We need a six-axis collaborative robot arm with a parallel gripper for sample vials. The customers are public health laboratories and water utilities. They buy by tender, so every written figure gets checked, and they keep equipment for years. Their own technicians should be able to exchange a joint with hand tools. Plan for 4,000 a year. It's a mid-priced product: cost matters, but not at the expense of a failed acceptance test.

The arm carries 5 kg on top of its gripper and reaches 850 mm from its base axis with the tool pointing down. Joints run at 180°/s and turn a full turn each way wherever the arm doesn't meet itself. It should return to a spot within 0.1 mm and feel pushes of up to 40 N at the finger tips. The fingers open 50 mm, grip with up to 130 N and reach 80 mm down into a tray. Two people lift it onto a cart, so keep arm, gripper and arm cable under 24 kg. Liquids get splashed, so IP54. It works beside people: ISO 10218-1 applies, and when the stop button cuts the power, arm and vial must stay where they are.

The cart deck has four M8 threads and two 8 mm pins, all on a 132 mm circle. Our control box gives 48 V, at most 12 A, and an RS-485 pair. The tool face must be ISO 9409-1-50-4-M6, with 24 V for tools, because the labs will fit other tools later. We have our own CNC machining, grinding, assembly and test. Around us are the usual suppliers for sheet metal, forgings, castings, plastics, rubber, gears, springs, extrusions, heat treatment, coatings, circuit boards and cable work.

The designer's answer:

**1. Stretched arm and wrist set the torques**

I choose 425 mm from shoulder to elbow and 392.2 mm from elbow to wrist. I size the shoulder for the stretched arm with 5 kg held 90 mm beyond the tool face, up to 1.031 m out: 5 × 9.81 × 1.031 = 51 Nm. The gripper adds about 10 Nm and the links an estimated 60 Nm, so the shoulder holds about 120 Nm.

At wrist 1 the same 5 kg has a lever of √(99.7² + 189.6²) = 214 mm, or 10.5 Nm. Gripper, last joint and flange bring that to about 14 Nm.

**2. Two joint sizes**

One size for all six joints would save tooling. But motor and gear weigh 2.0 kg in the large size and 0.5 kg in the small one. Three large wrists would add 4.5 kg at about 0.85 m, or 38 Nm, and the shoulder would need 158 Nm. So there are three large and three small joints.

- **Large:** a 1.65 Nm motor through a 101:1 strain wave gear at 80% gives 133 Nm. I rate it at 130 Nm and let the controller go to 150 Nm. The gear bears 204 Nm peak.
- **Small:** the motor could give 24 Nm, but the gear's mean torque limits it to 14 Nm, with 28 Nm peak.

At 180°/s the motors turn at 3,030 rpm and make 0.12 × 317 = 38 V, which leaves 10 V for current. The gear's crossed roller bearing carries the tilting moments.

**3. Links pass beside each other**

With both links in one plane, the elbow could not fold far. I set the upper tube 138 mm aside from the base axis and the forearm 6.6 mm, which leaves 51 mm between the tubes. The elbow then turns 165° each way from straight, until wrist 1 nears the shoulder.

Stiffness sizes the tubes. The 86 mm upper tube, with a 3.5 mm wall, has three times the bending stiffness of a 60 mm tube with that wall. A single keyway along each tube locates the pins of both end collars, so the joint axes come out parallel.

**4. Wires through the middle, without slip rings**

Only a full turn each way is asked, so wires can twist and no sliding contact has to carry 12 A. They run in an aluminium sleeve inside the hollow motor shaft. The sleeve turns with the output, so the wires never touch the fast shaft. It also brings the output angle back to the drive board. One 19-bit step there is 0.011 mm at 0.93 m.

As far as wrist 1, four AWG24 wires a pole carry at most 3 A each. Behind its fuses, two AWG26 a pole are enough. The bus pair has its own plugs.

**5. A brake that needs little magnet force**

A plain friction brake of this size needs a 180 N spring, and a magnet that lifts it. I clamp a six-armed star between two linings on the motor shaft instead, and let a sprung pin catch it. Once the motor has taken the load off the pin, the solenoid works against only 0.9 N of spring force, and the spring raises the pin when power goes.

The star slips at 180 N × 0.35 × 2 × 14.25 mm = 1.8 Nm, or 182 Nm at the joint. That is above the 120 Nm load and below the gear's peak. The small brake slips at 28 Nm.

**6. Seams that a technician can open**

Screwed flanges need access all round. Here two flanges with 30° face teeth are drawn together by two clamp halves and two tangential screws, under a rubber band. One wider tooth allows a single position. Two M4 screws at about 5 kN draw a large seam together with about 20 kN; 150 Nm of torque and 150 Nm of tilt together need 12.4 kN.

**7. Heat and electronics**

Each joint has a round drive board under its cap. In the large joints an extruded aluminium bridge takes an estimated 3.5 W from the power transistors into the bearing plate. Its soft pad adds 3 K. Two processors can each set the brake and shut the motor bridge.

**8. Feeling the tool**

Motor current would hide small pushes behind gear friction. I put three 5 × 5 mm gauged spokes behind the tool face. 40 N at the finger tips puts 9.5 Nm on them, or about 66 MPa in 7075.

**9. Gripper**

The cart is promised no compressed air, so the gripper is electric. A pinion between two racks keeps the fingers centred. 3.4 Nm on a 7.2 mm pitch radius gives 236 N a rack. At the tip, 130 N with a 120 mm lever over a 41 mm slide presses 380 N on each guide face. At friction 0.1 that costs 76 N, so 206 N is needed. Near full opening only 35.5 mm of the slide bears, which raises this to 440 N on each face and 218 N a rack, or 226 N with the teeth's side push. Racks and pinion are hardened stainless steel, and the racks run on greased bronze liners. A spring-applied brake keeps the grip without power: it holds 0.06 Nm × 35 = 2.1 Nm at the pinion, and two fingers at 130 N push back with 1.9 Nm.

**Making, at 4,000 arms a year**

- Housings and elbow piece: A356 gravity die castings on sand cores, because 24,000 hollow housings a year repay the dies. They have 4 mm walls and 1.5 mm stock on machined faces.
- Base, collars, flanges, clamps and sleeves: turned aluminium, with teeth and holes milled.
- Caps: moulded PC-ABS, 2 mm thick, with foam gaskets. Bands: moulded rubber.
- Brake stars and rack liners: stamped strip. Motor shafts: turned steel, hardened under the seal and ground.
- Bought: gears, motors, bearings, seals, encoders, solenoids, the gripper's gear motor and connectors.

**Assembly and service**

1. Seal, stator and shaft go into the housing, then bearing plate, gear, output flange and sleeve.
2. Brake, encoder rings and board follow. Each joint is run in alone, and a shim sets its slip torque.
3. The tool socket goes into its housing before the force sensor closes it.
4. Build outward from the base: feed the wires through, seat the teeth, tighten both clamp screws evenly, slide the band over.
5. Plug in and tie the wires, fit the caps, calibrate, then fit the gripper.

To exchange a joint, remove the caps, cut the cable ties, unplug the wires, move the bands aside and open its clamps.

**Check against the brief**

The model that follows doesn't yet have the changes named under payload and stop; both hold up its release.

- **5 kg payload:** missed in the fingers. Wrist 1 holds 5 kg without end only up to 90 mm from the tool face, which is still within the gripper's body. At the finger tips it holds 3.3 kg without end; 5 kg there needs about 20 Nm, within peak only. The small joints need a gear with at least 24 Nm of mean torque, all that their motor can drive; it makes the wrists bigger and heavier. The shoulder's motor and gear and the elbow's range then have to be worked out again, for 5 kg at the finger tips of the stretched arm, 1.152 m out, already loads the shoulder with about 126 of its 130 Nm.
- **850 mm reach:** met, 911 mm with the finger tips down at deck level.
- **180°/s:** met on voltage. Fully loaded and stretched, only about 24 Nm is left to accelerate upward, so reaching that speed takes about a second.
- **Full turns:** met, with the elbow at 165° each way. In the wrists a turn twists the wires about 3,850°/m against the 3,952 they bear; life to be tested.
- **0.1 mm return:** to be tested.
- **40 N sensing:** static strength met. With 5 kg at the finger tips and the gripper's weight added, the spokes take about 22 Nm, or 153 MPa, and 7075-T6 yields at about 500 MPa. Fatigue at their fillets has to be worked out, and accuracy is to be tested. The tool flange's O-ring bridges the sensor and takes a share of the force.
- **Gripper:** 50 mm opening met, at 25 mm a finger. 80 mm tray depth met, with 95 mm below the screw heads. 130 N to be tested; it needs guide friction under about 0.13, or 0.11 near full opening.
- **Under 24 kg:** met by estimate for the arm as modelled, 21.6 kg with cable. The changes to wrists, shoulder and brakes must add less than 2.4 kg.
- **IP54:** to be tested. Racks and pinion run in the open; a lip seal protects motor and board.
- **Stop:** missed. The brakes hold, but a joint can drop up to 0.6° before the pin catches, which from the shoulder alone is about 12 mm at the finger tips of the stretched arm. Star and pin must give way to a spring-applied friction brake that grips at any angle. Its magnet, its room and its closing time have to be worked out, for in 50 ms of free fall the finger tips would drop 12 mm again; it costs weight and holding current. The vial stays gripped by the gripper's own brake. ISO 10218-1 isn't shown: how far the loaded arm runs on from 180°/s, where it can clamp a person and how reliable its safety functions are have to be worked out, then tested.
- **48 V, 12 A:** met by a limit in the controller, which slows all joints alike before together they draw more than 12 A. One large joint at rated torque and full speed gives out 408 W, for which its motor takes more than 510 W of the 576 W, so two can't do that at once.
- **Deck, tool face and 24 V:** met. The base has four M8 bolts and two 8 mm pin holes on a 132 mm circle. The tool face has four M6 threads and a 6 mm pin on a 50 mm circle, and a 63 mm spigot. Its socket gives 24 V at 1.5 A.
- **Joint exchange:** met with hand tools, 2 and 3 mm hexagon keys and a cutter for the ties, followed by calibration.
- **Years of use:** not shown. The life of gears, bearings and brakes has to be worked out for the laboratories' daily use.
- **Mid price:** not costed.

design.py (build123d, millimetres) builds the pieces and their assembly, and ends with product, the parts list, where each made piece names the folder of its shop programs. Its other words: bodies: what moves as one, the first standing still; joins: how the copies of a body hold; joints: a tree, each at 0 in the pose drawn; stops: copies that meet at the end of a range; couples: gears, screws, belts and cables; springs: their two ends; order: each copy with the way it comes from, and how far; show: about six seconds of the product at work; stands: false if it is held, hung or bolted down; mounted: what a wall, door or bench holds; part_of: the larger machine; carries: the load of its use; yearly: how many are made in a year; spec: the ratings, loads, sizes and flows of such a product; drives: what moves each axis; tools: tool points with their payload; harnesses: wires and cables with their ends, holds and runs, cut to length. Part 1 of 4:

FILE: design.py
"""Six-axis collaborative arm, 5 kg payload and 850 mm reach, with a parallel gripper for sample vials."""

import math
from functools import cache

from build123d import *


# ---------------------------------------------------------------- skeleton
SHOULDER_HEIGHT, UPPER_ARM, FOREARM = 162.5, 425, 392.2
WRIST_OFFSET, WRIST_LENGTH, FLANGE_REACH = 133.3, 99.7, 99.6
UPPER_OFFSET, FOREARM_OFFSET = 138, 6.6  # of the tubes, sideways from axis 1
BASE_YAW, PAYLOAD = 14, 5  # wrist 1 holds it without end up to 90 from the flange, and 3.3 kg at the finger tips; further out, within its peak
POSE = {"base": -104, "shoulder": -5, "elbow": -87.5, "wrist 1": -2.5, "wrist 2": 90, "wrist 3": -170}
TRAVEL, ELBOW_TRAVEL, RATIO = 360, 165, 101  # the elbow module turns 360 each way too; its range here ends where wrist 1 nears the shoulder

# ---------------------------------------------------------------- screws: 12.9, or A2-70 where they are stainless; all but those of the caps are set in thread locker, which also seals them
PITCH = {2.5: 0.45, 3: 0.5, 4: 0.7, 5: 0.8, 6: 1, 8: 1.25}
CLEAR = {2.5: 2.9, 3: 3.4, 4: 4.5, 5: 5.5, 6: 6.6, 8: 8.5}
HEAD = {2.5: 4.5, 3: 5.5, 4: 7, 5: 8.5, 6: 10, 8: 13}
KEY = {2.5: 2, 3: 2.5, 4: 3, 5: 4, 6: 5, 8: 6}
COUNTERBORE = {2.5: 4.8, 3: 5.8, 4: 7.5, 5: 9, 6: 10.5}

# ---------------------------------------------------------------- both joint sizes
CAST_STOCK, CAST_FILLET = 1.5, 2.2  # on every machined face of a casting, and in its cored pockets
SILL_BLEND = 5  # at both ends of the sill in a large side port
FLANK = math.tan(math.radians(30))  # of face teeth and V-flanges
WIDE_TOOTH = 3  # one tooth is so much wider, so that a seam fits one way only
SLIP = 0.06  # off the radius of a large spigot
CLAMP_GAP = 2.5  # between the halves
SLIDE_FACE, SLIDE_SPIGOT, SLIDE_WALL = 0.8, 3, 1.5
BAND_PROUD, BAND_STRETCH, BAND_NIP = 0.25, 0.4, 0.15  # the band is drawn into the clamp, and into the faces on both sides
CAP_WALL, BEAD_PROUD, BEAD_HEIGHT, CAP_POCKET, CAP_RIB, CAP_GAP = 2, 1.5, 4, 7, 11, 0.3
GASKET, GASKET_SQUEEZED = 3, 2  # closed-cell foam in a rebate of the cap
WEB, SEAL_WIDTH = 5, 4  # wall between gear and motor
PLATE, PLATE_SPIGOT, PLATE_LIP = 8, 2, 1.5  # rear bearing plate
PLATE_FIT = 0.02  # off the radius of its spigot, the middle of H7/g6: it centres the motor shaft
PLATE_SCREWS, PLATE_BOSS = (30, 120, 240, 330), 9
CABLE_NOTCH, LEAD_WALL = 12, 0.5  # way for the bus, and wall of the tube round the motor leads
SPRING_GAP, WAVE_STRIP, WAVE_FREE = 0.7, 0.5, 1.2  # the wave washer outweighs the gear's thrust, and is solid after 0.2, inside the read gap
STAR, STAR_LIFT, STAR_ARMS, STAR_HUB, STAR_PLAY, STAR_CLEAR, DISC_PLAY = 1.5, 1, 6, 5, 0.1, 0.5, 0.2  # brake
LINING, LINING_FRICTION, BRAKE_FLAT, BRAKE_JOURNAL = 0.8, 0.35, 0.6, 0.03  # a lining on each side of the star, keyed on the shaft's flat
SHIM = 0.5  # chosen from 0.4 to 0.7 at the run-in, to set the slip torque
CATCH_D, CATCH_LENGTH, CATCH_SEAT, CATCH_BORE, CATCH_TRAVEL = 7, 7.5, 7, 5, 2
CATCH_PLAY, CATCH_HOLLOW, BUSH_D, BUSH_PRESS, CATCH_VENT = 0.04, 4.4, 10, 0.025, 1.5  # on diameters
CATCH_CUP, CATCH_CUP_DEPTH = 2.5, 1.2  # the plunger stands loose in it, so the board may lie off centre
SOLENOID_D, SOLENOID_HEIGHT, PLUNGER_D = 13, 15, 2
BOARD, BOARD_SPACER, READ_HEAD, READ_GAP, TRACK = 1.6, 15, 2, 0.5, 2
HEAD_ACROSS, HEAD_ALONG = 5, 6  # a read head, to its track
JOINT_HEADS, MOTOR_HEAD = (30, 210), 5  # two opposite heads cancel any side shift of the joint's ring; all lie far from the solenoid
SLEEVE_WALL, SLEEVE_FLANGE, SLEEVE_MOUTH, SLEEVE_SHOULDER = 1, 2, 0.7, 0.65
RING_SEAT, RING_PRESS = 0.05, 0.015  # the joint's encoder ring, on the radius over the steady bearing's
STEADY_SECTION, STEADY_WIDTH, STEADY_FLANGE = 3, 4, 0.8  # flanged thin ball bearing between board and sleeve
GUIDE_HEIGHT, GUIDE_FLARE, GUIDE_WALL, GUIDE_CLEAR = 7.5, 4, 1, 1.8  # a fixed trumpet keeps the wires off the sleeve's turning mouth
TIE_SPAN, TIE_HOLE, TIE_BEHIND = 7, 3, 8  # a cable tie goes through two holes of the board behind each bus plug
WINDING_ROOM = 1.3  # the turned pocket round the end turns, under the stator's radius
PLATE_THREAD = 7
SLEEVE_SCREW_ANGLE = 45
ARMATURE = (2, SOLENOID_HEIGHT - 1 - CATCH_TRAVEL)
SPACER_STUD, SPACER_THREAD = 6, 7.5
FLEX_FLANGE, OUTPUT_SEAL = 2.5, 3
CATCH_SPRING = {"wire": 0.3, "outer": 4, "active_coils": 8, "free_length": 9.5, "fitted_length": CATCH_BORE}  # 0.5 N with the catch up, 0.9 N down

# ---------------------------------------------------------------- heat bridge of the large joints: x runs from the axis toward the motor's socket
HEAT_FACE, HEAT_FOOT, HEAT_WIDTH, HEAT_FLANGE = (27.5, 38), (35.5, 44.2), 42, 5  # its face lies under the MOSFETs, its foot outside the brake star
HEAT_SCREWS, HEAT_THREAD = [(41.2, side * 7) for side in (1, -1)], 6
GAP_PAD, GAP_PAD_SQUEEZED = 1.5, 1.15  # 0.9 K/W; at 13.4 A the MOSFETs and shunts lose 3.5 W

# ---------------------------------------------------------------- nets, in the order of their pins
RAIL, PAIR, PHASES = ("GND", "+48V"), ("BUS_A", "BUS_B"), ("U", "V", "W")
FUSED_RAIL = {"J1": "+48V_IN", "J2": "+48V_OUT"}  # outside the two fuses of a wrist board
DATA_SOCKET = {"J1": "J11", "J2": "J12"}  # beside each supply socket
TOOL_PINS = ("TOOL_A", "TOOL_B", "DI1", "DI0", "+24V", "DO1", "DO0", "GND")
GRIP_PINS, GRIP_SIGNAL_PINS = ("+24V", "GND", "TOOL_A", "TOOL_B"), ("+24V", "COIL", "+3V3", "GND", "HALL_U", "HALL_V", "HALL_W")
BUS_PLUG, BUS_PITCH, BUS_PEG, BUS_PEG_AT = 7, 2.5, 1.7, -3.24  # Nano-Fit, 6 A a contact: its length outside the socket, and the socket's pegs


class Port:
    """A supply socket that lies on its board, with a row of contacts for each pole: its mouth, the cable tie behind its plug, and the data socket by it."""

    def __init__(self, ways, x, y, heading, data):
        self.ways, self.heading, self.data = ways, heading, data
        self.mouth = Pos(x, y) * Rot(0, 0, heading)
        self.tie = self.mouth * Pos(BUS_PLUG + TIE_BEHIND, 0)
        self.holes = [hole for side in (1, -1) for hole in ((self.mouth * Pos(BUS_PEG_AT, side * (ways - 1) * BUS_PITCH / 2), BUS_PEG),
                                                            (self.tie * Pos(0, side * TIE_SPAN / 2), TIE_HOLE))]


class Size:
    """A joint module. Its axis is z, the output looks to -z and the side port to +x. Sizes across are radii."""

    def __init__(self, **sizes):
        vars(self).update(sizes)
        self.mouth = -self.out + self.band / 2 + SLIDE_FACE
        self.shoulder = self.port - self.band / 2
        self.spline = -self.out + self.flange
        self.gear_seat = self.spline + self.gear_length
        self.outer_ring = self.gear_seat - self.gear_grip
        self.screw_ring = self.gear_seat + 3 * self.gear_screw + 1
        self.stator = self.gear_seat + WEB + 0.5
        self.stack = (self.stator + self.end_turns, self.stator + self.motor_length - self.end_turns)
        self.plate_seat = self.stator + self.motor_length + 0.5 + PLATE_SPIGOT
        self.plate_top = self.plate_seat + PLATE
        self.rear_bearing_top = self.plate_top - PLATE_LIP - SPRING_GAP
        self.star_top = self.plate_top + STAR_LIFT + STAR
        self.shim = self.star_top + LINING + self.disc_fitted
        self.board = self.plate_top + BOARD_SPACER
        self.track = self.board - READ_HEAD - READ_GAP
        self.shaft_end = self.track - TRACK - 0.6
        self.clip = self.shaft_end - 1.7 - self.clip_thickness
        self.clip_groove = (self.clip - 0.1, self.clip + self.clip_thickness)
        self.output_track = self.steady + STEADY_SECTION + 0.5 + HEAD_ACROSS
        self.motor_track = self.output_track + 1 + HEAD_ACROSS
        self.guide = self.steady + STEADY_SECTION + 0.8 + GUIDE_WALL
        self.cap_seat = self.board + BOARD + self.cap_spacer
        self.notch = self.motor + 2.5 + CABLE_NOTCH / 2
        self.rise = math.tan(math.radians(self.slope))


LARGE = Size(
    name="Large", radius=58, port=65.5, out=UPPER_OFFSET - 65.5, band=13, blend=6, rim=37, slope=21,
    post=50.5, posts=(45, 135, 225, 315), cap_spacer=22,
    # cap above its bead: radius, height opposite the port, height at the port, lean of the wall
    dome=((57.6, 28, 64.1, 3), (57.1, 37, 64.7, 5), (56.4, 46, 65.3, 15), (54.8, 54.5, 66.1, 35), (52, 59.5, 66.8, 55), (47.5, 62.3, 67.3, 75), (42, 63.3, 67.3, 90)),
    wall=4, port_bore=39.5, sill=64, neck=44, tip=47.3, lip=4.5,
    teeth=16, teeth_bore=42.5, face=0.8, land=1.1, apex=-1.2, crest=-0.85,
    clamp=56.8, clamp_width=12, clamp_screw=4, clamp_screw_length=20, clamp_circle=51.6, clamp_seat=9,  # 4 Nm
    flange=10, spline_outer=42.5, pitch=32, spline_width=10, gear=55, gear_length=34, gear_grip=23.5, roller=4,  # size 25
    gear_screw=4, gear_screw_length=30, gear_screws=12, gear_circle=51, output_screw_length=12, output_screws=16, output_circle=38.5,
    motor=42.5, motor_length=29, end_turns=4, rotor=27, leads=39, lead_hole=8, plate_circle=49,
    bearing="6805", journal=12.5, race=14.4, bearing_outer=18.5, bearing_width=7, shaft_bore=10, cam_seat=14, seal_land=17.5, seal=21,
    groove=11.95, clip_thickness=1.2, catch=35.5, sleeve_circle=22, steady=8.5, steady_name="F6703", waves=5, preload=130,
    lining=16, disc=0.5, disc_free=1.15, disc_fitted=0.75,  # 180 N: the star slips at 1.8 Nm, 182 Nm at the joint
    motor_rating="1.65 Nm rated, 4.5 Nm peak, 0.12 Nm/A, 0.15 ohm", gear_size=25, gear_rating="140 Nm mean, 204 Nm peak, 369 Nm in an emergency stop",
    rated=130, peak=150,  # 1.65 Nm x 101 x 80%; the peak is the controller's limit
    plug="MR30", socket=(42, 135), amps=13.4, fuses={}, bus_amps=12,  # of the motor, and of the rail
    ports={"J1": Port(4, 28, -25, 51, (21.5, -16)), "J2": Port(4, -24, -27, 110, (-35.5, -28.5))})  # to the side port and to the shaft
SMALL = Size(
    name="Small", radius=38, port=45.7, out=WRIST_LENGTH - 45.7, band=7.5, blend=4, rim=22, slope=24,
    post=30.5, posts=(60, 180, 300), cap_spacer=15,
    dome=((37.55, 18, 44.3, 3), (37.15, 27, 45.4, 3), (36.65, 37, 47, 10), (35.6, 45, 49.2, 25), (33.5, 50, 51.3, 50), (30.5, 52.3, 52.6, 72), (26.5, 53, 53, 90)),
    wall=4, port_bore=25, sill=0, neck=28.5, tip=30.4, lip=2.4,
    teeth=12, teeth_bore=25.5, face=0.4, land=0.6, apex=-0.7, crest=-0.45,
    clamp=37, clamp_width=7, clamp_screw=2.5, clamp_screw_length=12, clamp_circle=33.5, clamp_seat=6,  # 1 Nm
    flange=7, spline_outer=25, pitch=18, spline_width=6, gear=35, gear_length=23.5, gear_grip=17, roller=2.8,  # size 14
    gear_screw=3, gear_screw_length=22, gear_screws=8, gear_circle=32, output_screw_length=8, output_screws=8, output_circle=22,
    motor=25, motor_length=20, end_turns=4, rotor=15, leads=24.5, lead_hole=6, plate_circle=30,
    bearing="6803", journal=8.5, race=9.95, bearing_outer=13, bearing_width=5, shaft_bore=7, cam_seat=9.5, seal_land=11, seal=14,
    groove=8.1, clip_thickness=1, catch=22.5, sleeve_circle=16.3, steady=6, steady_name="F6701", waves=3, preload=53,
    lining=10.5, disc=0.25, disc_free=0.65, disc_fitted=0.45,  # 42 N: the star slips at 0.28 Nm, 28 Nm at the joint
    motor_rating="0.3 Nm rated, 1 Nm peak, 0.12 Nm/A, 1.2 ohm", gear_size=14, gear_rating="14 Nm mean, 36 Nm peak, 70 Nm in an emergency stop",
    rated=14, peak=28,  # the gear's mean torque; the peak is the controller's limit
    plug="XH", socket=(28, 146), amps=1.6, fuses={"J1": "6A", "J2": "5A"}, bus_amps=6,
    ports={"J1": Port(4, 9.5, 15.3, -8, (15, 4.2)), "J2": Port(2, -16, -15.7, 106, (-24, -16))})
WRIST_1_EXTRA = round(WRIST_OFFSET - FOREARM_OFFSET - WRIST_LENGTH, 1)  # its housing is longer at the output
CAM_FLAT = 0.8  # drives the wave generator

# ---------------------------------------------------------------- base, tubes, elbow
BASE_R, BASE_FOOT, BASE_TOP_R, BASE_BOLT = 74.5, 22, 57.5, 35
BASE_SEAM = SHOULDER_HEIGHT - LARGE.out
BASE_CIRCLE, BASE_PIN, BASE_PIN_DEPTH = 66, 8, 10
RECESS_R, RECESS_ANGLE = 7.5, 110
BASE_HOLLOW, BASE_WEB, INLET_THREAD = 55, (32, 42), 16
BAY_R, BAY_DEPTH, BAY_ANGLE = 12, 18, 22.5  # bays in the hollow's wall leave a rib at each bolt and pin; the angle is from the rib
OUTLET_WIDTH, OUTLET_HEIGHT, PLUG_DEPTH, PLUG_SQUEEZE = 14, 16, 6, 0.7  # side way for the arm cable, here shut by a plug
UPPER_TUBE_R, UPPER_WALL, UPPER_FLARE = 43, 3, 18.5
FORE_TUBE_R, FORE_WALL, FORE_FLARE, WRIST_COLLAR = 37.5, 2.5, 13, 3
COLLAR_RIM, SPIGOT, BOND, TUBE_STOCK = 2.5, 22, 0.05, 0.5  # spigot, bond line and stock
KEY_PIN, KEY_PIN_LENGTH, KEY_PIN_AT, KEYWAY, KEYWAY_DEPTH = 4, 8, 14, 4.03, 1.2  # one keyway through each tube clocks both its collars
MOUNT_LENGTH, MOUNT_WIDTH, MOUNT_HEIGHT = 10, 6, 3.5  # a tie mount in each collar holds the bus
UPPER_TUBE = UPPER_ARM - 2 * (LARGE.port + LARGE.band / 2 + UPPER_FLARE)
BEND_SEAM = UPPER_OFFSET - FOREARM_OFFSET - LARGE.out
BEND_REACH, BEND_R, BEND_LIP, BEND_BORE, BEND_SCREWS = 63, 48, 46.8, 42, 8  # lip, bore and screws
BEND_SINK, BEND_SUNK = 9.76, 0.4  # countersinks under the band
BEND_END = BEND_REACH + LARGE.band
FORE_TUBE = FOREARM - BEND_END - FORE_FLARE - SMALL.port - SMALL.band / 2 - WRIST_COLLAR

# ---------------------------------------------------------------- tool flange: z runs from the last seam to the tool
TOOL_R, TOOL_FACE, TOOL_BEVEL = 37.5, FLANGE_REACH - SMALL.out, 2.5
ISO_SPIGOT, ISO_HEIGHT, ISO_RECESS, ISO_DEPTH, ISO_CIRCLE, ISO_PIN, ISO_THREAD = 31.5, 6.5, 15.75, 5, 25, 6, 9.5  # ISO 9409-1-50-4-M6
SENSOR_END, SENSOR_GAP, SOCKET_Z, SOCKET_FLAT = 35.5, 0.5, 15, 36.3
SENSOR_FLOOR, SENSOR_BORE, SPIDER_R, SPIDER_Z, SPIDER, SPIDER_RIM = 7, 29.5, 36, 24, 7, 2.5
SPIDER_HUB, SPIDER_RING, SPOKE, SPOKES = 14.5, 22.5, 5, (90, 210, 330)  # the spokes are square
SPOKE_FACE, SPOKE_GROOVE = SPIDER - SPOKE, (SPIDER_HUB - 0.2, SPIDER_RING + 0.2)  # where the gauges lie
SENSOR_CIRCLE, SENSOR_SEAT, HUB_CIRCLE, TOOL_BOARD_R, TOOL_BOARD_CIRCLE = 33, 9, 9.5, 29, 25.7
HUB_SEAT = 4.3  # the screws stand to both sides of each spoke's root
SENSOR_PIN, SENSOR_PIN_DEPTH, HUB_PINS, RING_PIN = 3, 5, (12, (30, 150)), 30  # dowels clock the flange to the hub, and the ring to the housing
TOOL_PORT, TOOL_HEADER, GAUGE_HEADER = Port(2, -0.5, 9.5, -34, (7.5, 12.7)), (-1, -10), (23, -28)  # x and y; radius, and angle from the spoke
GAUGE_R, GAUGE_HOLE = (SPIDER_HUB + SPIDER_RING) / 2, 6.5
SOCKET_PAD = (6, 22)  # the flat round the socket, along z
SOCKET_R, SOCKET_NUT, SOCKET_HEIGHT, PLUG_AXIS, PLUG_LENGTH = 4, (5.25, 2.5), 6, 19, 21
SOCKET_KEY, SOCKET_PLAY, SOCKET_FLANGE = 3.3, 0.05, (5.5, 1.2)  # a flat on its thread, in a D-hole, turns the plug's cable to the tool face
SOCKET_WALL, SOCKET_SEAT = SOCKET_FLAT - SENSOR_BORE, 18  # a flat inside for its flange
TOOL_BACK, TOOL_HUB, HUB_THREAD, PIN_DEPTH = SENSOR_END + SENSOR_GAP, SPIDER_Z + SPIDER, 6.2, 6.2
TOOL_SEAL_Z, TOOL_SEAL_ROOT, TOOL_SEAL_CORD = TOOL_HUB + 2.8, SPIDER_R - 1.25, 1.5

# ---------------------------------------------------------------- gripper: z runs from the tool face to the tips
GRIP_R, COUPLING, COUPLING_SKIRT, CABLE_Z = 37.5, 13, 4, 8
GRIP_WAIST, GRIP_END, GRIP_FLAT, COVER, COVER_R = 25, 106, 30, 4, 36
BODY_CIRCLE, BODY_SCREWS, BODY_SEAT, SCALLOP = 31.5, (30, 150, 210, 330), 31, (22.5, 9.5)
COVER_SCREWS, COVER_END_SCREWS, COVER_NOTCH, COVER_SEAT, LAMP_Z, LAMP_D = (34, 53), 60, 6.2, 2.2, 19, 3
CABLE_FLAT, CABLE_COVER, CABLE_SCREWS, GROMMET_FLANGE = 34, (27, 9.4, 1.5), 20, (4, 1)
ACCESSORY_SCREWS, ACCESSORY_Z, ACCESSORY_PIN, ACCESSORY_PIN_Z = 24, 90, 3, 86  # two M4 holes and a dowel hole in each flat take a nozzle or a sensor
CABLE_THREAD, GROMMET_SEAT, ACCESSORY_DEPTH = 6, 0.8, 6
COVER_THREAD, GRIP_BOARD_THREAD, PAD_THREAD = 7, 5.2, 9
COUPLING_BORE, GRIP_ROOM, GRIP_FLOOR, GRIP_BOARD_R, GRIP_BOARD_CIRCLE = 18, 27.5, 16, 27.2, 24.1
GRIP_SPIGOT, GRIP_RECESS = 28.5, 1.4  # the body's rim round the board centres it in the coupling
GRIP_LEADS, GRIP_LEAD_SLOT, GRIP_HEADERS = 15.5, (14, 7), ((-13.8, 0), (0, 6.5), (13.8, 0))
GEAR_HEAD, FLAT_MOTOR, MOTOR_BRAKE = (18, 36), (21, 21), (13, 14)  # radius and length of the three parts of the drive
MOTOR_FACE, MOTOR_CIRCLE, GEAR_ROOM, MOTOR_ROOM, MOTOR_SHAFT, MOTOR_PILOT = 88, 13, 19, 21.5, 4, 2
MOTOR_BACK = MOTOR_FACE - GEAR_HEAD[1] - FLAT_MOTOR[1]
MODULE, PINION_TEETH, PINION_WIDTH, BACKLASH, PINION_BORE, PINION_KEY = 0.8, 18, 7, 0.06, 3, 2
PINION_GROOVE, PINION_CLIP = 2.85, 0.7  # DIN 471
GRIP_FORCE, GRIP_TORQUE, GRIP_PEAK = 130, 3.4, 3.6
PINION_R = MODULE * PINION_TEETH / 2
RACK_ENDS, RACK_BACK, RACK_HEIGHT, RIB = (-33.5, 9.5), 16.3, 8, 6
WING_BACK, WING_ROOM, WING_CORNER = 23, 28.5, 2.6  # a wing widens each rack inside the body, and stops it when open
LINER, LINER_EDGE, SIDE_PLAY = 1, 8.6, 0.06  # bare bearing bronze, rolled to +-0.015, on a bond line that glass beads hold to +-0.01
SLIDE_PLAY = 0.1  # over rack, liners and bond lines; 0.025 with all at their worst
GREASE_POCKET, GREASE_POCKETS = 2, [(-20, 12.5), (-20, 19.5), (-10, 19.5), (10, 19.5), (20, 19.5), (20, 12.5)]  # the last is in the floor liner only
RACK_RAMP, RAMP_ANGLE = 1, 20  # ground at each end of the sliding faces, so that no edge scrapes the grease off
PRELOAD_D, PRELOAD_DEPTH, PRELOAD_Y = 6, 6, 16.5  # a spring plunger holds each rack against the cover's liner
PAD_LENGTH, PAD_WIDTH, PAD_Y, PAD_SCREWS, PAD_REBATE, STROKE = 19, 7, 12.5, 11.5, 0.8, 25
FOOT, FOOT_DEPTH, FINGER_LENGTH, FINGER_WIDTH, FINGER_DEPTH = 11, 12, 61, 14, 8
TONGUE, TONGUE_WIDTH, TONGUE_DEPTH, TIP_WALL, TIP_LENGTH, TIP_STRETCH = 34, 9, 4.5, 0.8, 38, 0.4
FINGER_Z = GRIP_END + COVER + 0.5
BLADE_PIN, BLADE_PIN_Z, BLADE_SCREW_Z = 2.5, FOOT + 10, FOOT + FINGER_LENGTH - 10  # a dowel hole and a screw in the finger's back take rigid tips
FOOT_EDGE, EAR, FINGER_FILLET, BACK_FILLET = 16.5, 10, 1.6, 2
HEEL, EAR_FILLET, PAD_FLANK = 14, 2, PAD_Y - PAD_WIDTH / 2  # the blade keeps the foot's depth until it is past the ear
COUPLING_SEAT, COUPLING_THREAD, COUPLING_PIN, CABLE_HOLE, CABLE_D = 4, 8.2, 3.8, 5.5, 3.6
CHANNEL_FLOOR, MOTOR_SCREW_SEAT = GRIP_END - RACK_HEIGHT - 2 * (LINER + BOND) - SLIDE_PLAY, MOTOR_FACE + 5
RACK_Z = CHANNEL_FLOOR + BOND + LINER + SLIDE_PLAY / 2
PINION_Z = RACK_Z + 0.2
PAD_TOP = FINGER_Z + PAD_REBATE - RACK_Z
RACK_PITCH = math.pi * MODULE
RACK_GAPS = [(k + 0.5) * RACK_PITCH for k in range(-13, 3)]


# ================================================================ sketches and cutters
def polar(radius, angle):
    return radius * math.cos(math.radians(angle)), radius * math.sin(math.radians(angle))


def evenly(count, start=0):
    return [start + 360 / count * k for k in range(count)]


def contour(corners):
    """A closed outline as (point, radius of the arc that leads to it). A corner may end in "C" or "R" and a size."""
    steps = []
    for k, corner in enumerate(corners):
        here = Vector(corner[:2])
        if len(corner) == 2:
            steps.append((here, 0))
            continue
        back, on = ((Vector(c[:2]) - here).normalized() for c in (corners[k - 1], corners[(k + 1) % len(corners)]))
        rounded, size = corner[2] == "R", corner[3]
        leg = size / math.tan(math.radians(back.get_angle(on)) / 2) if rounded else size
        steps += [(here + back * leg, 0), (here + on * leg, math.copysign(size, back.cross(on).Z) * rounded)]
    return steps


def sketch(corners, plane=Plane.XZ):
    steps = contour(corners)
    with BuildSketch(plane) as section:
        with BuildLine():
            for (start, _), (end, radius) in zip(steps[-1:] + steps, steps):
                if radius:
                    RadiusArc(start, end, radius)
                else:
                    Line(start, end)
        make_face()
    return section.sketch


def ring_section(inner, outer, low, high, edge=0):
    broken = ("C", edge) if edge else ()
    return [(inner, low, *broken), (outer, low, *broken), (outer, high, *broken), (inner, high, *broken)]


def ring(inner, outer, low, high, edge=0):
    with BuildPart() as part:
        revolve(sketch(ring_section(inner, outer, low, high, edge)), Axis.Z)
    return part.part


def drill_depth(d, depth):
    return depth + 2 * PITCH[d]


@cache
def tapped(d, depth):
    """A blind thread below z = 0, with its core hole."""
    core, floor = (d - PITCH[d]) / 2, -drill_depth(d, depth)
    with BuildPart() as hole:
        revolve(sketch([(0, floor), (core, floor), (core, -depth), (d / 2, -depth), (d / 2, 0), (0, 0)]), Axis.Z)
    return hole.part


def lip_at(j, radius):
    """Half the thickness of a pair of V-flanges."""
    return j.lip - (radius - j.neck) * FLANK


def socket_lip(j, seam=0):
    """The V-flange that has the tooth gaps, from its shoulder to its face."""
    return [(j.neck, seam - j.band / 2), (j.neck, seam - j.lip), (j.tip, seam - lip_at(j, j.tip)), (j.tip, seam + j.face)]


def toothed_lip(j):
    """The V-flange that has the teeth, from its recess to its neck."""
    return [(j.teeth_bore, j.land), (j.teeth_bore, j.crest), (j.tip, j.crest), (j.tip, lip_at(j, j.tip)), (j.neck, j.lip)]


@cache
def tooth_prisms(j):
    """The face teeth of a seam; the wide one lies on +x."""
    top = j.land + 0.2
    half = (top - j.apex) / FLANK
    with BuildPart() as teeth:
        for k in range(j.teeth):
            wide = WIDE_TOOTH / 2
            vee = [(-half, top), (0, j.apex), (half, top)] if k else [(-half - wide, top), (-wide, j.apex), (wide, j.apex), (half + wide, top)]
            across = Plane.YZ.rotated((0, 0, 360 / j.teeth * k)).offset(j.port_bore - 1)
            extrude(sketch(vee, across), j.tip - j.port_bore + 2, dir=across.z_dir)
    return teeth.part


@cache
def tooth_lands(j):
    """What is milled away between the teeth."""
    with BuildPart() as lands:
        add(ring(j.teeth_bore - 0.5, j.tip + 0.5, j.crest - 0.1, j.land))
        add(tooth_prisms(j), mode=Mode.SUBTRACT)
    return lands.part


def port_plane(j):
    return Plane((j.port, 0, 0), x_dir=(0, 0, 1), z_dir=(1, 0, 0))


def sloped(height, rise):
    return Plane((0, 0, height), x_dir=(1, 0, rise), z_dir=(-rise, 0, 1))


def oval(radius, height, rise):
    """A sloping section of a round body."""
    with BuildSketch(sloped(height, rise)) as section:
        Ellipse(radius * math.hypot(1, rise), radius)
    return section.sketch


# ================================================================ housings and caps
@cache
def housing_skin(j, extra=0):
    """Barrel and side port, blended, longer than the housing at all three ends."""
    with BuildPart() as skin:
        with BuildSketch(Plane.XY.offset(-j.out - extra - 20).rotated((0, 0, 180))):
            Circle(j.radius)
        extrude(amount=j.out + extra + j.radius + 40)
        with BuildSketch(port_plane(j).offset(20)):
            Circle(j.radius - 0.3)
        extrude(amount=-j.port - 20)
        fillet(skin.edges().filter_by(lambda e: e.geom_type not in (GeomType.LINE, GeomType.CIRCLE)), j.blend)
    return skin.part


def port_sill(j):
    """The wall of the side port runs on under the cable way, and is blended into the bridge that takes its moments to the gear's seat"""
    back, front = j.shoulder - j.wall, j.shoulder + j.wall
    side = [(0, j.sill / 2), (back, j.sill / 2, "R", SILL_BLEND), (back, j.neck), (j.shoulder, j.neck)]
    with BuildPart() as sill:
        revolve(sketch([(0, back), (j.neck, back), (j.neck, front), (j.port_bore, front), (j.port_bore, j.shoulder, "R", CAST_FILLET), (0, j.shoulder)], Plane.ZX), Axis.X)
        with BuildSketch(Plane.YZ.offset(back)) as cable_way:
            Circle(j.port_bore)
            split(bisect_by=Plane.ZX.offset(j.screw_ring), keep=Keep.TOP)
            fillet(cable_way.vertices().group_by(Axis.Y)[0], SILL_BLEND)
        extrude(amount=front - back, mode=Mode.SUBTRACT)
        extrude(sketch(side + [(x, -y, *corner) for x, y, *corner in reversed(side)], Plane.XY.offset(j.screw_ring)), j.out, dir=(0, 0, -1))
    return sill.part


@cache
def housing_room(j, extra=0):
    """The cored hollow: gear room, motor room, cap room, and the cable way to the side port"""
    inside, low, high = j.radius - j.wall, -j.out - 10, j.radius + extra + 12
    with BuildPart(Plane.XY.offset(-extra)) as walls:
        add(ring(0, j.radius, low, j.screw_ring))
        add(ring(0, j.motor + j.wall, j.screw_ring, j.plate_seat + CAST_STOCK))
        with BuildSketch(Plane.XY.offset(j.screw_ring - extra)):
            for angle in PLATE_SCREWS:
                with Locations(polar(j.plate_circle, angle)):
                    SlotCenterToCenter(6, PLATE_BOSS, rotation=angle)
        extrude(amount=j.plate_seat + CAST_STOCK - j.screw_ring)
        with BuildSketch(Plane.XY.offset(j.screw_ring - extra)):
            Rectangle(j.shoulder - j.wall, 1.1 * j.radius, align=(Align.MIN, Align.CENTER))
        extrude(amount=-j.out)
        if j.sill:
            add(port_sill(j))
    with BuildPart() as room:
        revolve(sketch([(0, 0), (inside - 0.3, 0), (inside - 0.3, j.shoulder - j.wall, "R", 3), (j.port_bore, j.shoulder - j.wall),
                        (j.port_bore, j.port + 10), (0, j.port + 10)], Plane.ZX), Axis.X)
        round_motor = [(0, j.plate_seat), (j.motor + j.wall - 0.2, j.plate_seat), (j.motor + j.wall - 0.2, j.screw_ring + 0.2, "R", CAST_FILLET),
                       (inside, j.screw_ring + 0.2, "R", CAST_FILLET), (inside, high), (0, high)]
        revolve(sketch([(r, z - extra, *corner) for r, z, *corner in round_motor], Plane.XZ.rotated((0, 0, 180))), Axis.Z)
        add(walls.part, mode=Mode.SUBTRACT)
        gear, seal, windings, motor = (r - CAST_STOCK for r in (j.gear, j.seal, j.motor - WINDING_ROOM, j.motor))
        floor, step = j.gear_seat + WEB + CAST_STOCK, j.stack[0] + CAST_STOCK
        bores = [(0, low), (gear, low), (gear, j.gear_seat - CAST_STOCK), (seal, j.gear_seat - CAST_STOCK), (seal, floor),
                 (windings, floor), (windings, step), (motor, step), (motor, j.plate_top), (0, j.plate_top)]
        revolve(sketch([(r, z - extra) for r, z in bores]), Axis.Z)
    return room.part


def gear_bore(j, extra=0):
    """Seats of slide ring, gear and shaft seal, from the mouth inward"""
    seats = [(j.gear + 0.4, j.mouth), (j.gear, j.mouth + 0.4), (j.gear, j.gear_seat), (j.seal + 0.4, j.gear_seat), (j.seal, j.gear_seat + 0.4),
             (j.seal, j.gear_seat + SEAL_WIDTH), (j.seal - 2, j.gear_seat + SEAL_WIDTH)]
    return [(r, z - extra) for r, z in seats]


def motor_bore(j, extra=0):
    """Room for the board, and seats of bearing plate and stator, from the rim inward"""
    seats = [(j.gear, j.radius + extra + 8), (j.gear, j.plate_seat), (j.motor + 0.5, j.plate_seat), (j.motor, j.plate_seat - 0.5),
             (j.motor, j.stack[0]), (j.motor - WINDING_ROOM - 2, j.stack[0])]
    return [(r, z - extra) for r, z in seats]


def winding_bore(j, extra=0):
    """The pocket round the stator's end turns, cut in one chucking with its seat"""
    seats = [(j.motor - WINDING_ROOM, j.stack[0] + 0.5), (j.motor - WINDING_ROOM, j.gear_seat + WEB), (j.seal - 2, j.gear_seat + WEB)]
    return [(r, z - extra) for r, z in seats]


def gear_thread(j):
    return j.gear_screw_length - j.gear_grip + 1.2


@cache
def make_housing(j, extra=0):
    with BuildPart() as housing:
        add(housing_skin(j, extra))
        split(bisect_by=sloped(j.rim, j.rise), keep=Keep.BOTTOM)
        split(bisect_by=Plane.YZ.offset(j.shoulder), keep=Keep.BOTTOM)
        split(bisect_by=Plane.XY.offset(j.mouth - extra), keep=Keep.TOP)
        revolve(sketch([(0, j.shoulder), *socket_lip(j, j.port), (0, j.port + j.face)], Plane.ZX), Axis.X)
        add(housing_room(j, extra), mode=Mode.SUBTRACT)
        for bore in (gear_bore(j, extra), motor_bore(j, extra), winding_bore(j, extra)):
            revolve(sketch([(0, bore[0][1]), *bore, (0, bore[-1][1])], Plane.XZ.rotated((0, 0, 180))), Axis.Z, mode=Mode.SUBTRACT)
        with Locations(port_plane(j)):
            add(tooth_prisms(j), mode=Mode.SUBTRACT)
        with Locations(Pos(0, 0, j.gear_seat - extra) * Rot(180, 0, 0)), PolarLocations(j.gear_circle, j.gear_screws):
            add(tapped(j.gear_screw, gear_thread(j)), mode=Mode.SUBTRACT)
        with Locations(*[(*polar(j.plate_circle, a), j.plate_seat - extra) for a in PLATE_SCREWS]):
            add(tapped(3, PLATE_THREAD), mode=Mode.SUBTRACT)
    return housing.part


def over_rim(j, gap):
    return j.rim + gap * math.hypot(1, j.rise)


def cap_rim(j):
    return over_rim(j, CAP_GAP)


def dome_sections(j, wall=0):
    rows = [(r - wall * math.cos(math.radians(lean)), (far + near) / 2 - wall * math.sin(math.radians(lean)), near - far) for r, far, near, lean in j.dome]
    return [oval(r, height, step / 2 / r) for r, height, step in rows]


@cache
def cap_skin(j):
    """The outside: bead, dome, the low rib on the deep side and the screw pockets."""
    rim, (rib_r, rib_top, *_) = cap_rim(j), j.dome[2]
    with BuildPart() as skin:
        bead = [(BEAD_PROUD, 0), (BEAD_PROUD - 0.1, 0.55), (BEAD_PROUD - 0.6, 0.85), (0, 1)]
        loft([oval(j.radius + proud, rim + share * BEAD_HEIGHT, j.rise) for proud, share in bead], ruled=True)
        loft([oval(j.radius, rim + BEAD_HEIGHT, j.rise), *dome_sections(j)])
        for out, height, width in ((j.radius + 0.4, rim - j.rise * j.radius + 2, CAP_RIB), (rib_r + 0.4, rib_top, CAP_RIB - 1), (rib_r - 2, rib_top + 5, CAP_RIB - 2)):
            with BuildSketch(Plane.XY.offset(height)), Locations((-out, 0)):
                Rectangle(3, width, align=(Align.MIN, Align.CENTER))
        loft(ruled=True)
        with Locations(*[(*polar(j.post, a), j.cap_seat + CAP_WALL) for a in j.posts]):
            Cone(CAP_POCKET / 2, CAP_POCKET / 2 + 0.5, 14, align=(Align.CENTER, Align.CENTER, Align.MIN), mode=Mode.SUBTRACT)
            Hole(CLEAR[3] / 2, CAP_WALL)
    return skin.part


@cache
def cap_room(j):
    with BuildPart() as room:
        loft([oval(j.radius - CAP_WALL - 0.05, cap_rim(j) + 1, j.rise), *[Pos(0, 0, -0.5) * s for s in dome_sections(j, CAP_WALL)]])
        with BuildSketch(Plane.XY.offset(j.cap_seat)):
            for angle in j.posts:
                with Locations(polar(j.post + 5, angle)):
                    SlotCenterToCenter(10, CAP_POCKET + 3.4, rotation=angle)
        extrude(amount=16, taper=-2, mode=Mode.SUBTRACT)
        loft([oval(j.radius + 0.3, cap_rim(j) - 1, j.rise), oval(j.radius + 0.2, over_rim(j, GASKET_SQUEEZED), j.rise)], ruled=True)
    return room.part


@cache
def make_cap(j):
    with BuildPart() as cap:
        add(cap_skin(j))
        add(cap_room(j), mode=Mode.SUBTRACT)
    return cap.part


def gasket_edges(j):
    """Half axes of the outer and the inner edge."""
    return [(r * math.hypot(1, j.rise), r) for r in (j.radius, j.gear)]


@cache
def make_gasket(j):
    outer, inner = gasket_edges(j)
    with BuildPart() as gasket:
        with BuildSketch():
            Ellipse(*outer)
            Ellipse(*inner, mode=Mode.SUBTRACT)
        extrude(amount=GASKET)
    return gasket.part


# ================================================================ seams
def band_section(seat, radius, width):
    inner, outer, half = seat - BAND_STRETCH, radius + BAND_PROUD, width / 2 + BAND_NIP
    return [(inner, -half), (outer, -half, "R", 0.5), (outer, half, "R", 0.5), (inner, half)]


@cache
def make_band(seat, radius, width):
    with BuildPart() as band:
        revolve(sketch(band_section(seat, radius, width)), Axis.Z)
    return band.part


def slide_ring_section(j):
    inner, seat, outer = j.gear - SLIDE_WALL, j.gear + 0.04, j.radius - 0.1
    return [(inner, -SLIDE_FACE), (outer, -SLIDE_FACE), (outer, 0), (seat, 0), (seat, SLIDE_SPIGOT, "C", 0.4), (inner, SLIDE_SPIGOT)]


@cache
def make_slide_ring(j):
    with BuildPart() as slide_ring:
        revolve(sketch(slide_ring_section(j)), Axis.Z)
    return slide_ring.part


def clamp_section(j):
    inner, root, half = j.neck + 0.4, j.tip + 0.35, j.clamp_width / 2
    return [(inner, -half), (j.clamp, -half), (j.clamp, half), (inner, half),
            (inner, lip_at(j, inner)), (root, lip_at(j, root)), (root, -lip_at(j, root)), (inner, -lip_at(j, inner))]


def clamp_thread(j):
    return j.clamp_screw_length - j.clamp_seat


def clamp_head_slot(j, width):
    with BuildSketch(Plane((j.clamp_circle + 4, j.clamp_seat, 0), x_dir=(1, 0, 0), z_dir=(0, 1, 0))) as slot:
        SlotCenterToCenter(8, width)
    return slot.sketch


@cache
def make_clamp_half(j):
    """One end takes the head of a screw, the other the thread of the opposite half's screw"""
    with BuildPart() as half:
        revolve(sketch(clamp_section(j)), Axis.Z, 180)
        split(bisect_by=Plane.ZX.offset(CLAMP_GAP / 2), keep=Keep.TOP)
        with Locations(Plane((j.clamp_circle, j.clamp_seat, 0), z_dir=(0, 1, 0))):
            Hole(CLEAR[j.clamp_screw] / 2, j.clamp_seat)
        extrude(clamp_head_slot(j, COUNTERBORE[j.clamp_screw]), j.clamp, mode=Mode.SUBTRACT)
        with Locations(Plane((-j.clamp_circle, CLAMP_GAP / 2, 0), z_dir=(0, -1, 0))):
            add(tapped(j.clamp_screw, clamp_thread(j)), mode=Mode.SUBTRACT)
    return half.part


# ================================================================ made pieces inside a joint
def output_flange_section(j):
    floor, pilot = j.flange - j.bearing_width, j.spline_outer + 0.01
    return [(j.bearing_outer - 1.5, j.land, "C", 0.2), *toothed_lip(j), (j.neck, j.flange + 2, "C", 0.3), (pilot, j.flange + 2, "C", 0.3), (pilot, j.flange),
            (j.bearing_outer - 0.006, j.flange, "C", 0.3), (j.bearing_outer - 0.006, floor), (j.bearing_outer - 1.5, floor)]  # the bearing seat is an M7 fit


def output_screw_seat(j):
    return j.land + j.gear_screw + 0.2


@cache
def make_output_flange(j):
    with BuildPart() as flange:
        revolve(sketch(output_flange_section(j)), Axis.Z)
        add(tooth_lands(j), mode=Mode.SUBTRACT)
        with PolarLocations(j.output_circle, j.output_screws, 180 / j.teeth):
            Hole(CLEAR[j.gear_screw] / 2)
            add(ring(0, COUNTERBORE[j.gear_screw] / 2, 0, output_screw_seat(j)), mode=Mode.SUBTRACT)
        with PolarLocations(j.sleeve_circle, 2, SLEEVE_SCREW_ANGLE):
            Hole(2.5 / 2)
    return flange.part


def cam_end(j):
    return j.spline + j.spline_width + 4


def shaft_seats(j, stock=0):
    """The ground radii: bearings (k5), wave generator, and seal with rotor."""
    return j.journal + 0.004 + stock, j.cam_seat + 0.01 + stock, j.seal_land + stock


def shaft_section(j, stock=0):
    start, collar, rear, (low, high) = j.spline - j.bearing_width, j.stack[1], j.rear_bearing_top - j.bearing_width, j.clip_groove
    (journal, cam, land), brake = shaft_seats(j, stock), j.journal - BRAKE_JOURNAL
    return [(j.shaft_bore, start), (journal, start, "C", 0.4 + stock), (journal, j.spline),
            (cam, j.spline, "C", 0.3 + stock), (cam, cam_end(j)), (land, cam_end(j), "C", 0.7 + stock), (land, collar),
            (j.seal_land + 1.5, collar), (j.seal_land + 1.5, collar + 2), (j.cam_seat, collar + 2), (j.cam_seat, rear), (journal, rear),
            (journal, j.rear_bearing_top), (brake, j.rear_bearing_top + 0.5), (brake, low), (j.groove, low), (j.groove, high), (brake, high),  # DIN 471 groove
            (brake, j.shaft_end, "C", 0.4), (j.shaft_bore, j.shaft_end)]


@cache
def make_shaft(j):
    with BuildPart() as shaft:
        revolve(sketch(shaft_section(j)), Axis.Z)
        with Locations((j.cam_seat - CAM_FLAT, 0, cam_end(j))):
            Box(5, 2 * j.cam_seat, cam_end(j) - j.spline + 1, align=(Align.MIN, Align.CENTER, Align.MAX), mode=Mode.SUBTRACT)
        with Locations((j.journal - BRAKE_FLAT, 0, j.plate_top - 0.5)):
            Box(5, 2 * j.journal, BOARD_SPACER, align=(Align.MIN, Align.CENTER, Align.MIN), mode=Mode.SUBTRACT)
    return shaft.part


def bearing_plate_section(j):
    outer, spigot, lip = j.gear - 0.8, j.motor - PLATE_FIT, j.bearing_outer - 2
    return [(j.bearing_outer, -PLATE_SPIGOT, "C", 0.4), (spigot, -PLATE_SPIGOT, "C", 0.4), (spigot, 0), (outer, 0, "C", 0.4),
            (outer, PLATE, "C", 0.4), (lip, PLATE), (lip, PLATE - PLATE_LIP), (j.bearing_outer, PLATE - PLATE_LIP)]


def rim_notch(radius, angle, width):
    """A way for wires that is open to the rim of plate or board."""
    with BuildSketch() as notch, Locations(polar(radius + 10, angle)):
        SlotCenterToCenter(20, width, rotation=angle)
    return notch.sketch


@cache
def make_bearing_plate(j):
    with BuildPart() as plate:
        revolve(sketch(bearing_plate_section(j)), Axis.Z)
        extrude(rim_notch(j.notch, 0, CABLE_NOTCH), PLATE, both=True, mode=Mode.SUBTRACT)
        with Locations((0, j.leads)):
            Hole(j.lead_hole / 2)
        with Locations(*[polar(j.plate_circle, a) for a in PLATE_SCREWS]):
            Hole(CLEAR[3] / 2)
        with Locations(*[polar(j.post, a) for a in j.posts]):
            Hole(3 / 2)
        with Locations((0, -j.catch, PLATE)):
            Hole(BUSH_D / 2, CATCH_SEAT)
            Hole(CATCH_VENT / 2)
        if j is LARGE:
            with Locations(*[STAGE * Pos(x, y, PLATE) for x, y in HEAT_SCREWS]):
                add(tapped(3, HEAT_THREAD), mode=Mode.SUBTRACT)
    return plate.part


STAGE, HEAT_TOP = Rot(0, 0, LARGE.socket[1]), BOARD_SPACER - GAP_PAD_SQUEEZED
HEAT_SECTION = [(HEAT_FOOT[0], 0), (HEAT_FOOT[1], 0), (HEAT_FOOT[1], HEAT_FLANGE), (HEAT_FACE[1], HEAT_FLANGE), (HEAT_FACE[1], HEAT_TOP),
                (HEAT_FACE[0], HEAT_TOP), (HEAT_FACE[0], HEAT_TOP - 3), (HEAT_FOOT[0] - 2, HEAT_TOP - 5), (HEAT_FOOT[0] - 2, HEAT_FLANGE), (HEAT_FOOT[0], 3)]


@cache
def make_heat_bridge():
    """Leads the MOSFETs' heat from the gap pad into the bearing plate, on which it stands in paste, and so to the housing."""
    with BuildPart() as bridge:
        extrude(sketch(HEAT_SECTION), HEAT_WIDTH / 2, both=True)
        with Locations(*HEAT_SCREWS):
            Hole(CLEAR[3] / 2)
    return bridge.part


def brake_spacer_section(j):
    return ring_section(j.journal + 0.05, j.race, 0, PLATE_LIP + SPRING_GAP + STAR_LIFT - LINING)


@cache
def make_brake_spacer(j):
    with BuildPart() as spacer:
        revolve(sketch(brake_spacer_section(j)), Axis.Z)
    return spacer.part


def star_outline(j):
    """The arms pass the plunger, and strike the catch when it is up."""
    tip, half = j.catch - PLUNGER_D / 2 - STAR_CLEAR, j.catch / 10
    arm = [(Vector(tip, -half), 1), (Vector(tip, half), 1), (Vector(polar(j.journal + STAR_HUB, 180 / STAR_ARMS)), 3)]
    return [(*tuple(p.rotate(Axis.Z, 360 / STAR_ARMS * k))[:2], "R", r) for k in range(STAR_ARMS) for p, r in arm]


@cache
def make_brake_star(j):
    with BuildPart() as star:
        extrude(sketch(star_outline(j), Plane.XY), STAR, dir=(0, 0, 1))
        Hole(j.journal + STAR_PLAY)
    return star.part


def catch_section(stock=0):
    outer, hollow, cup = (CATCH_D - CATCH_PLAY) / 2 + stock, CATCH_HOLLOW / 2, CATCH_LENGTH - CATCH_CUP_DEPTH
    return [(hollow, 0), (outer, 0, "C", 0.2 + stock), (outer, CATCH_LENGTH), (CATCH_CUP / 2, CATCH_LENGTH), (CATCH_CUP / 2, cup), (0, cup), (0, CATCH_BORE), (hollow, CATCH_BORE)]


@cache
def make_catch():
    with BuildPart() as catch:
        revolve(sketch(catch_section()), Axis.Z)
    return catch.part


def catch_bush_section(stock=0):
    inner, outer = CATCH_D / 2 - stock, (BUSH_D + BUSH_PRESS) / 2 + stock
    return [(inner, 0), (outer, 0, "C", 0.7 + stock), (outer, CATCH_LENGTH), (inner, CATCH_LENGTH, "C", 0.3 + stock)]


@cache
def make_catch_bush():
    """Hardened: it takes the star's blow off the aluminium plate."""
    with BuildPart() as bush:
        revolve(sketch(catch_bush_section()), Axis.Z)
    return bush.part


@cache
def make_catch_spring():
    outer = CATCH_SPRING["outer"] / 2
    return ring(outer - CATCH_SPRING["wire"], outer, 0, CATCH_BORE)

def sleeve_section(j):
    """From the output flange's face: pilot, tube, shoulder and seat of the encoder ring, journal of the steady bearing."""
    shoulder, length = (j.out - j.land + z for z in (j.track - TRACK, j.board + BOARD + STEADY_FLANGE + 0.5))
    bore, body, seat, journal = j.steady - SLEEVE_WALL, j.steady + SLEEVE_SHOULDER, j.steady + RING_SEAT + RING_PRESS, j.steady - 0.005
    rim, pilot, pilot_end = j.sleeve_circle + 3, j.bearing_outer - 1.51, j.flange - j.bearing_width - j.land - 0.4
    return [(bore, -SLEEVE_FLANGE, "R", 2), (rim, -SLEEVE_FLANGE, "C", 0.3), (rim, 0), (pilot, 0), (pilot, pilot_end, "C", 0.3), (body, pilot_end),
            (body, shoulder), (seat, shoulder), (seat, shoulder + TRACK), (journal, shoulder + TRACK + 0.5), (journal, length, "C", 0.2), (bore, length, "R", SLEEVE_MOUTH)]


@cache
def make_sleeve(j):
    """Keeps the wires off the motor shaft, and brings the output's angle back to the board."""
    with BuildPart() as sleeve:
        revolve(sketch(sleeve_section(j)), Axis.Z)
        with PolarLocations(j.sleeve_circle, 2, SLEEVE_SCREW_ANGLE):
            Hole(CLEAR[2.5] / 2)
    return sleeve.part


def guide_faces(j):
    """Outside and inside of the trumpet, from its skirt to its throat, which is a little narrower than the sleeve."""
    throat, skirt, top = j.steady - SLEEVE_WALL - 0.2, j.guide - GUIDE_WALL, GUIDE_HEIGHT - GUIDE_WALL
    return ([(j.guide, 0), (j.guide - 0.1, GUIDE_HEIGHT, "R", 0.6 + GUIDE_WALL), (throat + 0.1, GUIDE_HEIGHT, "R", GUIDE_FLARE), (throat, GUIDE_CLEAR)],
            [(skirt, 0), (skirt - 0.1, top, "R", 0.6), (throat + GUIDE_WALL + 0.1, top, "R", GUIDE_FLARE - GUIDE_WALL), (throat + GUIDE_WALL, GUIDE_CLEAR)])


@cache
def make_wire_guide(j):
    """Its skirt is centred by the steady bearing's flange, and bonded to the board with it."""
    outside, inside = guide_faces(j)
    with BuildPart() as guide:
        revolve(sketch(outside + inside[::-1]), Axis.Z)
    return guide.part


def port_holes(*ports):
    with BuildSketch() as holes:
        for place, d in (hole for port in ports for hole in port.holes):
            with Locations(place):
                Circle(d / 2)
    return holes.sketch


@cache
def make_drive_board(j):
    with BuildPart() as board:
        with BuildSketch():
            Circle(j.gear - 0.6)
            Circle(j.steady + STEADY_SECTION + BOND, mode=Mode.SUBTRACT)
            add(port_holes(*j.ports.values()), mode=Mode.SUBTRACT)
            add(rim_notch(j.notch, 0, CABLE_NOTCH), mode=Mode.SUBTRACT)
            add(rim_notch(j.leads, 90, j.lead_hole - 2 * LEAD_WALL), mode=Mode.SUBTRACT)
            with Locations(*[polar(j.post, a) for a in j.posts], (0, -j.catch)):
                Circle(3.2 / 2, mode=Mode.SUBTRACT)
        extrude(amount=BOARD)
    return board.part


# ================================================================ bought pieces inside a joint
def roller_centre(j):
    return j.spline_outer + 0.2, (j.outer_ring + OUTPUT_SEAL + j.gear_seat - FLEX_FLANGE) / 2


@cache
def make_rollers(j, play=0):
    (r, z), half = roller_centre(j), j.roller + play
    with BuildPart() as rollers:
        revolve(sketch([(r - half, z), (r, z - half), (r + half, z), (r, z + half)]), Axis.Z)
    return rollers.part


@cache
def make_circular_spline(j):
    teeth_end, end = j.spline + j.spline_width, j.gear_seat - FLEX_FLANGE - 0.5
    with BuildPart() as spline:
        revolve(sketch([(j.pitch + 0.1, j.spline), (j.spline_outer, j.spline, "C", 0.4), (j.spline_outer, end), (j.pitch + 1.2, end),
                        (j.pitch + 1.2, teeth_end), (j.pitch + 0.1, teeth_end)]), Axis.Z)
        add(make_rollers(j, 0.04), mode=Mode.SUBTRACT)
        with Locations((0, 0, j.spline)), PolarLocations(j.output_circle, j.output_screws, 180 / j.teeth):
            Hole(j.gear_screw / 2, j.spline_width)
    return spline.part


@cache
def make_outer_ring(j):
    with BuildPart() as outer:
        add(ring(j.spline_outer + 0.4, j.gear - 0.01, j.outer_ring, j.gear_seat - FLEX_FLANGE))
        add(ring(0, j.spline_outer + OUTPUT_SEAL, j.outer_ring, j.outer_ring + OUTPUT_SEAL), mode=Mode.SUBTRACT)
        add(make_rollers(j), mode=Mode.SUBTRACT)
        with PolarLocations(j.gear_circle, j.gear_screws):
            Hole(CLEAR[j.gear_screw] / 2)
    return outer.part


@cache
def make_flexspline(j):
    inner, hat, boss = j.pitch - 0.5, j.gear_seat - FLEX_FLANGE, j.spline_outer + 2.5
    with BuildPart() as flexspline:
        revolve(sketch([(inner, j.spline + 0.5), (j.pitch, j.spline + 0.5), (j.pitch, hat), (j.gear - 0.01, hat), (j.gear - 0.01, j.gear_seat, "C", 0.4),
                        (boss, j.gear_seat), (boss, hat + 0.5), (inner, hat + 0.5)]), Axis.Z)
        with PolarLocations(j.gear_circle, j.gear_screws):
            Hole(CLEAR[j.gear_screw] / 2)
    return flexspline.part


@cache
def make_wave_generator(j):
    outer, low, high = j.pitch - 0.55, j.spline + 1, j.spline + j.spline_width + 0.5
    with BuildPart() as generator:
        revolve(sketch([(0, low), (outer, low, "C", 0.3), (outer, high, "C", 0.3), (j.cam_seat + 3, high), (j.cam_seat + 3, cam_end(j)), (0, cam_end(j))]), Axis.Z)
        with BuildSketch(Plane.XY.offset(low)):
            Circle(j.cam_seat)
            split(bisect_by=Plane.YZ.offset(j.cam_seat - CAM_FLAT + 0.03), keep=Keep.BOTTOM)
        extrude(amount=cam_end(j) - low, mode=Mode.SUBTRACT)
        with Locations((0, 0, cam_end(j))):
            Hole(j.cam_seat + 0.3, 0.3)
    return generator.part


@cache
def make_lip_seal(shaft, seat, width):
    """The lip is drawn 0.1 into the face that it runs on."""
    with BuildPart() as seal:
        revolve(sketch([(shaft + 0.8, 0), (seat + 0.05, 0), (seat + 0.05, width), (seat - 0.9, width), (seat - 0.9, 1), (shaft + 1.5, 1),
                        (shaft + 0.7, width - 0.3), (shaft - 0.1, width - 0.3), (shaft - 0.1, width - 0.9)]), Axis.Z)
    return seal.part


@cache
def make_stator(j):
    bore, (low, high), end = j.rotor + 0.5, j.stack, j.stator + j.motor_length
    with BuildPart() as stator:
        revolve(sketch([(bore + 0.5, j.stator, "R", 1.5), (j.motor - 2.2, j.stator, "R", 1.5), (j.motor - 2.2, low), (j.motor - 0.02, low, "C", 0.3),
                        (j.motor - 0.02, high), (j.motor - 2.2, high), (j.motor - 2.2, end, "R", 1.5), (bore + 0.5, end, "R", 1.5),
                        (bore + 0.5, high), (bore, high), (bore, low), (bore + 0.5, low)]), Axis.Z)
    return stator.part


@cache
def make_rotor(j):
    return ring(j.seal_land + 0.02, j.rotor, *j.stack, 0.3)


@cache
def make_bearing_inner(j):
    with BuildPart() as inner:
        add(ring(j.journal, j.race, 0, j.bearing_width, 0.3))
        add(ring(j.race - 0.3, j.race + 1, j.bearing_width / 2 - 1.02, j.bearing_width / 2 + 1.02), mode=Mode.SUBTRACT)
    return inner.part


@cache
def make_bearing_outer(j):
    with BuildPart() as outer:
        add(ring(j.bearing_outer - j.race + j.journal, j.bearing_outer, 0, j.bearing_width, 0.3))
        add(ring(j.race + 0.03, j.bearing_outer - 1, 0.3, j.bearing_width - 0.3))
        add(ring(j.race - 0.28, j.race + 1, j.bearing_width / 2 - 1, j.bearing_width / 2 + 1))  # the balls' track
    return outer.part


@cache
def make_wave_spring(j):
    """Drawn 0.2 higher than the gap that it sits in."""
    middle = (SPRING_GAP - WAVE_STRIP) / 2
    edges = [Edge.make_spline([(*polar(j.bearing_outer - inset, a), middle + (middle + 0.1) * math.cos(math.radians(j.waves * a))) for a in evenly(8 * j.waves)], periodic=True)
             for inset in (1.9, 0.25)]
    with BuildPart() as spring:
        add(Solid.extrude(Face.make_surface_from_curves(*edges), (0, 0, WAVE_STRIP)))
    return spring.part


def keyed_bore(j):
    """Slides over the brake end of the shaft, and is driven by its flat."""
    with BuildSketch() as bore:
        Circle(j.journal - 0.01)
        split(bisect_by=Plane.YZ.offset(j.journal - BRAKE_FLAT + 0.02), keep=Keep.BOTTOM)
    return bore.sketch


@cache
def make_lining(j):
    with BuildPart() as lining:
        add(ring(0, j.lining, 0, LINING))
        extrude(keyed_bore(j), LINING, mode=Mode.SUBTRACT)
    return lining.part


@cache
def make_shim(j):
    return ring(j.journal, j.lining, 0, SHIM)


@cache
def make_disc_spring(j):
    """Drawn 0.1 into the lining's back and into the shim."""
    inner, outer, top = j.journal + DISC_PLAY, j.lining, j.disc_fitted + 0.1
    with BuildPart() as spring:
        revolve(sketch([(inner, top - j.disc), (outer, -0.1), (outer, j.disc - 0.1), (inner, top)]), Axis.Z)
    return spring.part


@cache
def make_circlip(shaft, groove, thickness):
    with BuildPart() as clip:
        with BuildSketch():
            Circle(shaft + 2 * thickness)
            Circle(groove, mode=Mode.SUBTRACT)
            Rectangle(2 * shaft, 2 * thickness, align=(Align.MIN, Align.CENTER), mode=Mode.SUBTRACT)
        extrude(amount=thickness)
    return clip.part


@cache
def make_motor_encoder_ring(j):
    """The disc spring holds it against the circlip; with that off, the whole brake slides from the shaft."""
    hub, web, inner = j.shim + SHIM, j.clip - 1.5, j.motor_track - HEAD_ACROSS
    with BuildPart() as encoder:
        revolve(sketch([(0, hub), (j.lining, hub), (j.lining, web), (j.motor_track, web), (j.motor_track, j.track), (inner, j.track), (inner, j.clip), (0, j.clip)]), Axis.Z)
        extrude(keyed_bore(j), j.track, mode=Mode.SUBTRACT)
    return encoder.part


@cache
def make_output_encoder_ring(j):
    """Pressed against the sleeve's shoulder; a puller takes it off by its two M2 threads."""
    with BuildPart() as encoder:
        add(ring(j.steady + RING_SEAT, j.output_track, j.track - TRACK, j.track, 0.2))
        with PolarLocations(j.steady + 2.2, 2):
            Hole(2 / 2)
    return encoder.part


@cache
def make_steady_inner(j):
    with BuildPart() as inner:
        add(ring(j.steady, j.steady + 1, 0, STEADY_WIDTH, 0.2))
        add(ring(j.steady + 0.7, j.steady + 2, STEADY_WIDTH / 2 - 0.62, STEADY_WIDTH / 2 + 0.62), mode=Mode.SUBTRACT)
    return inner.part


@cache
def make_steady_outer(j):
    seat = j.steady + STEADY_SECTION
    with BuildPart() as outer:
        add(ring(j.steady + 1.03, seat, 0, STEADY_WIDTH, 0.2))
        add(ring(seat - 1, seat + 0.75, STEADY_WIDTH - STEADY_FLANGE, STEADY_WIDTH))
        add(ring(j.steady + 0.72, j.steady + 2, STEADY_WIDTH / 2 - 0.6, STEADY_WIDTH / 2 + 0.6))  # the balls' track
    return outer.part


def read_head_places(j):
    """Radius and angle of the joint's two heads and of the motor's; each is turned to lie along its track."""
    return [(j.output_track - HEAD_ACROSS / 2, angle) for angle in JOINT_HEADS] + [(j.motor_track - HEAD_ACROSS / 2, MOTOR_HEAD)]


@cache
def make_lead_tube(j):
    """Keeps the motor leads off the brake star; it is shut in between housing and board."""
    return ring(j.lead_hole / 2 - LEAD_WALL, j.lead_hole / 2 - 0.03, 0, PLATE + BOARD_SPACER - 0.2)


@cache
def make_gap_pad():
    """Drawn into the board by what it is squeezed."""
    with BuildPart() as pad:
        Box(HEAT_FACE[1] - HEAT_FACE[0], HEAT_WIDTH, GAP_PAD, align=(Align.MIN, Align.CENTER, Align.MIN))
    return pad.part


@cache
def make_read_head():
    with BuildPart() as head:
        Box(HEAD_ACROSS, HEAD_ALONG, READ_HEAD, align=(Align.CENTER, Align.CENTER, Align.MAX))
    return head.part


@cache
def make_solenoid():
    with BuildPart() as solenoid:
        add(ring(PLUNGER_D / 2 + 0.06, SOLENOID_D / 2, 0, SOLENOID_HEIGHT, 0.3))
        add(ring(0, 2.55, ARMATURE[0] - 0.3, ARMATURE[1] + CATCH_TRAVEL), mode=Mode.SUBTRACT)
    return solenoid.part
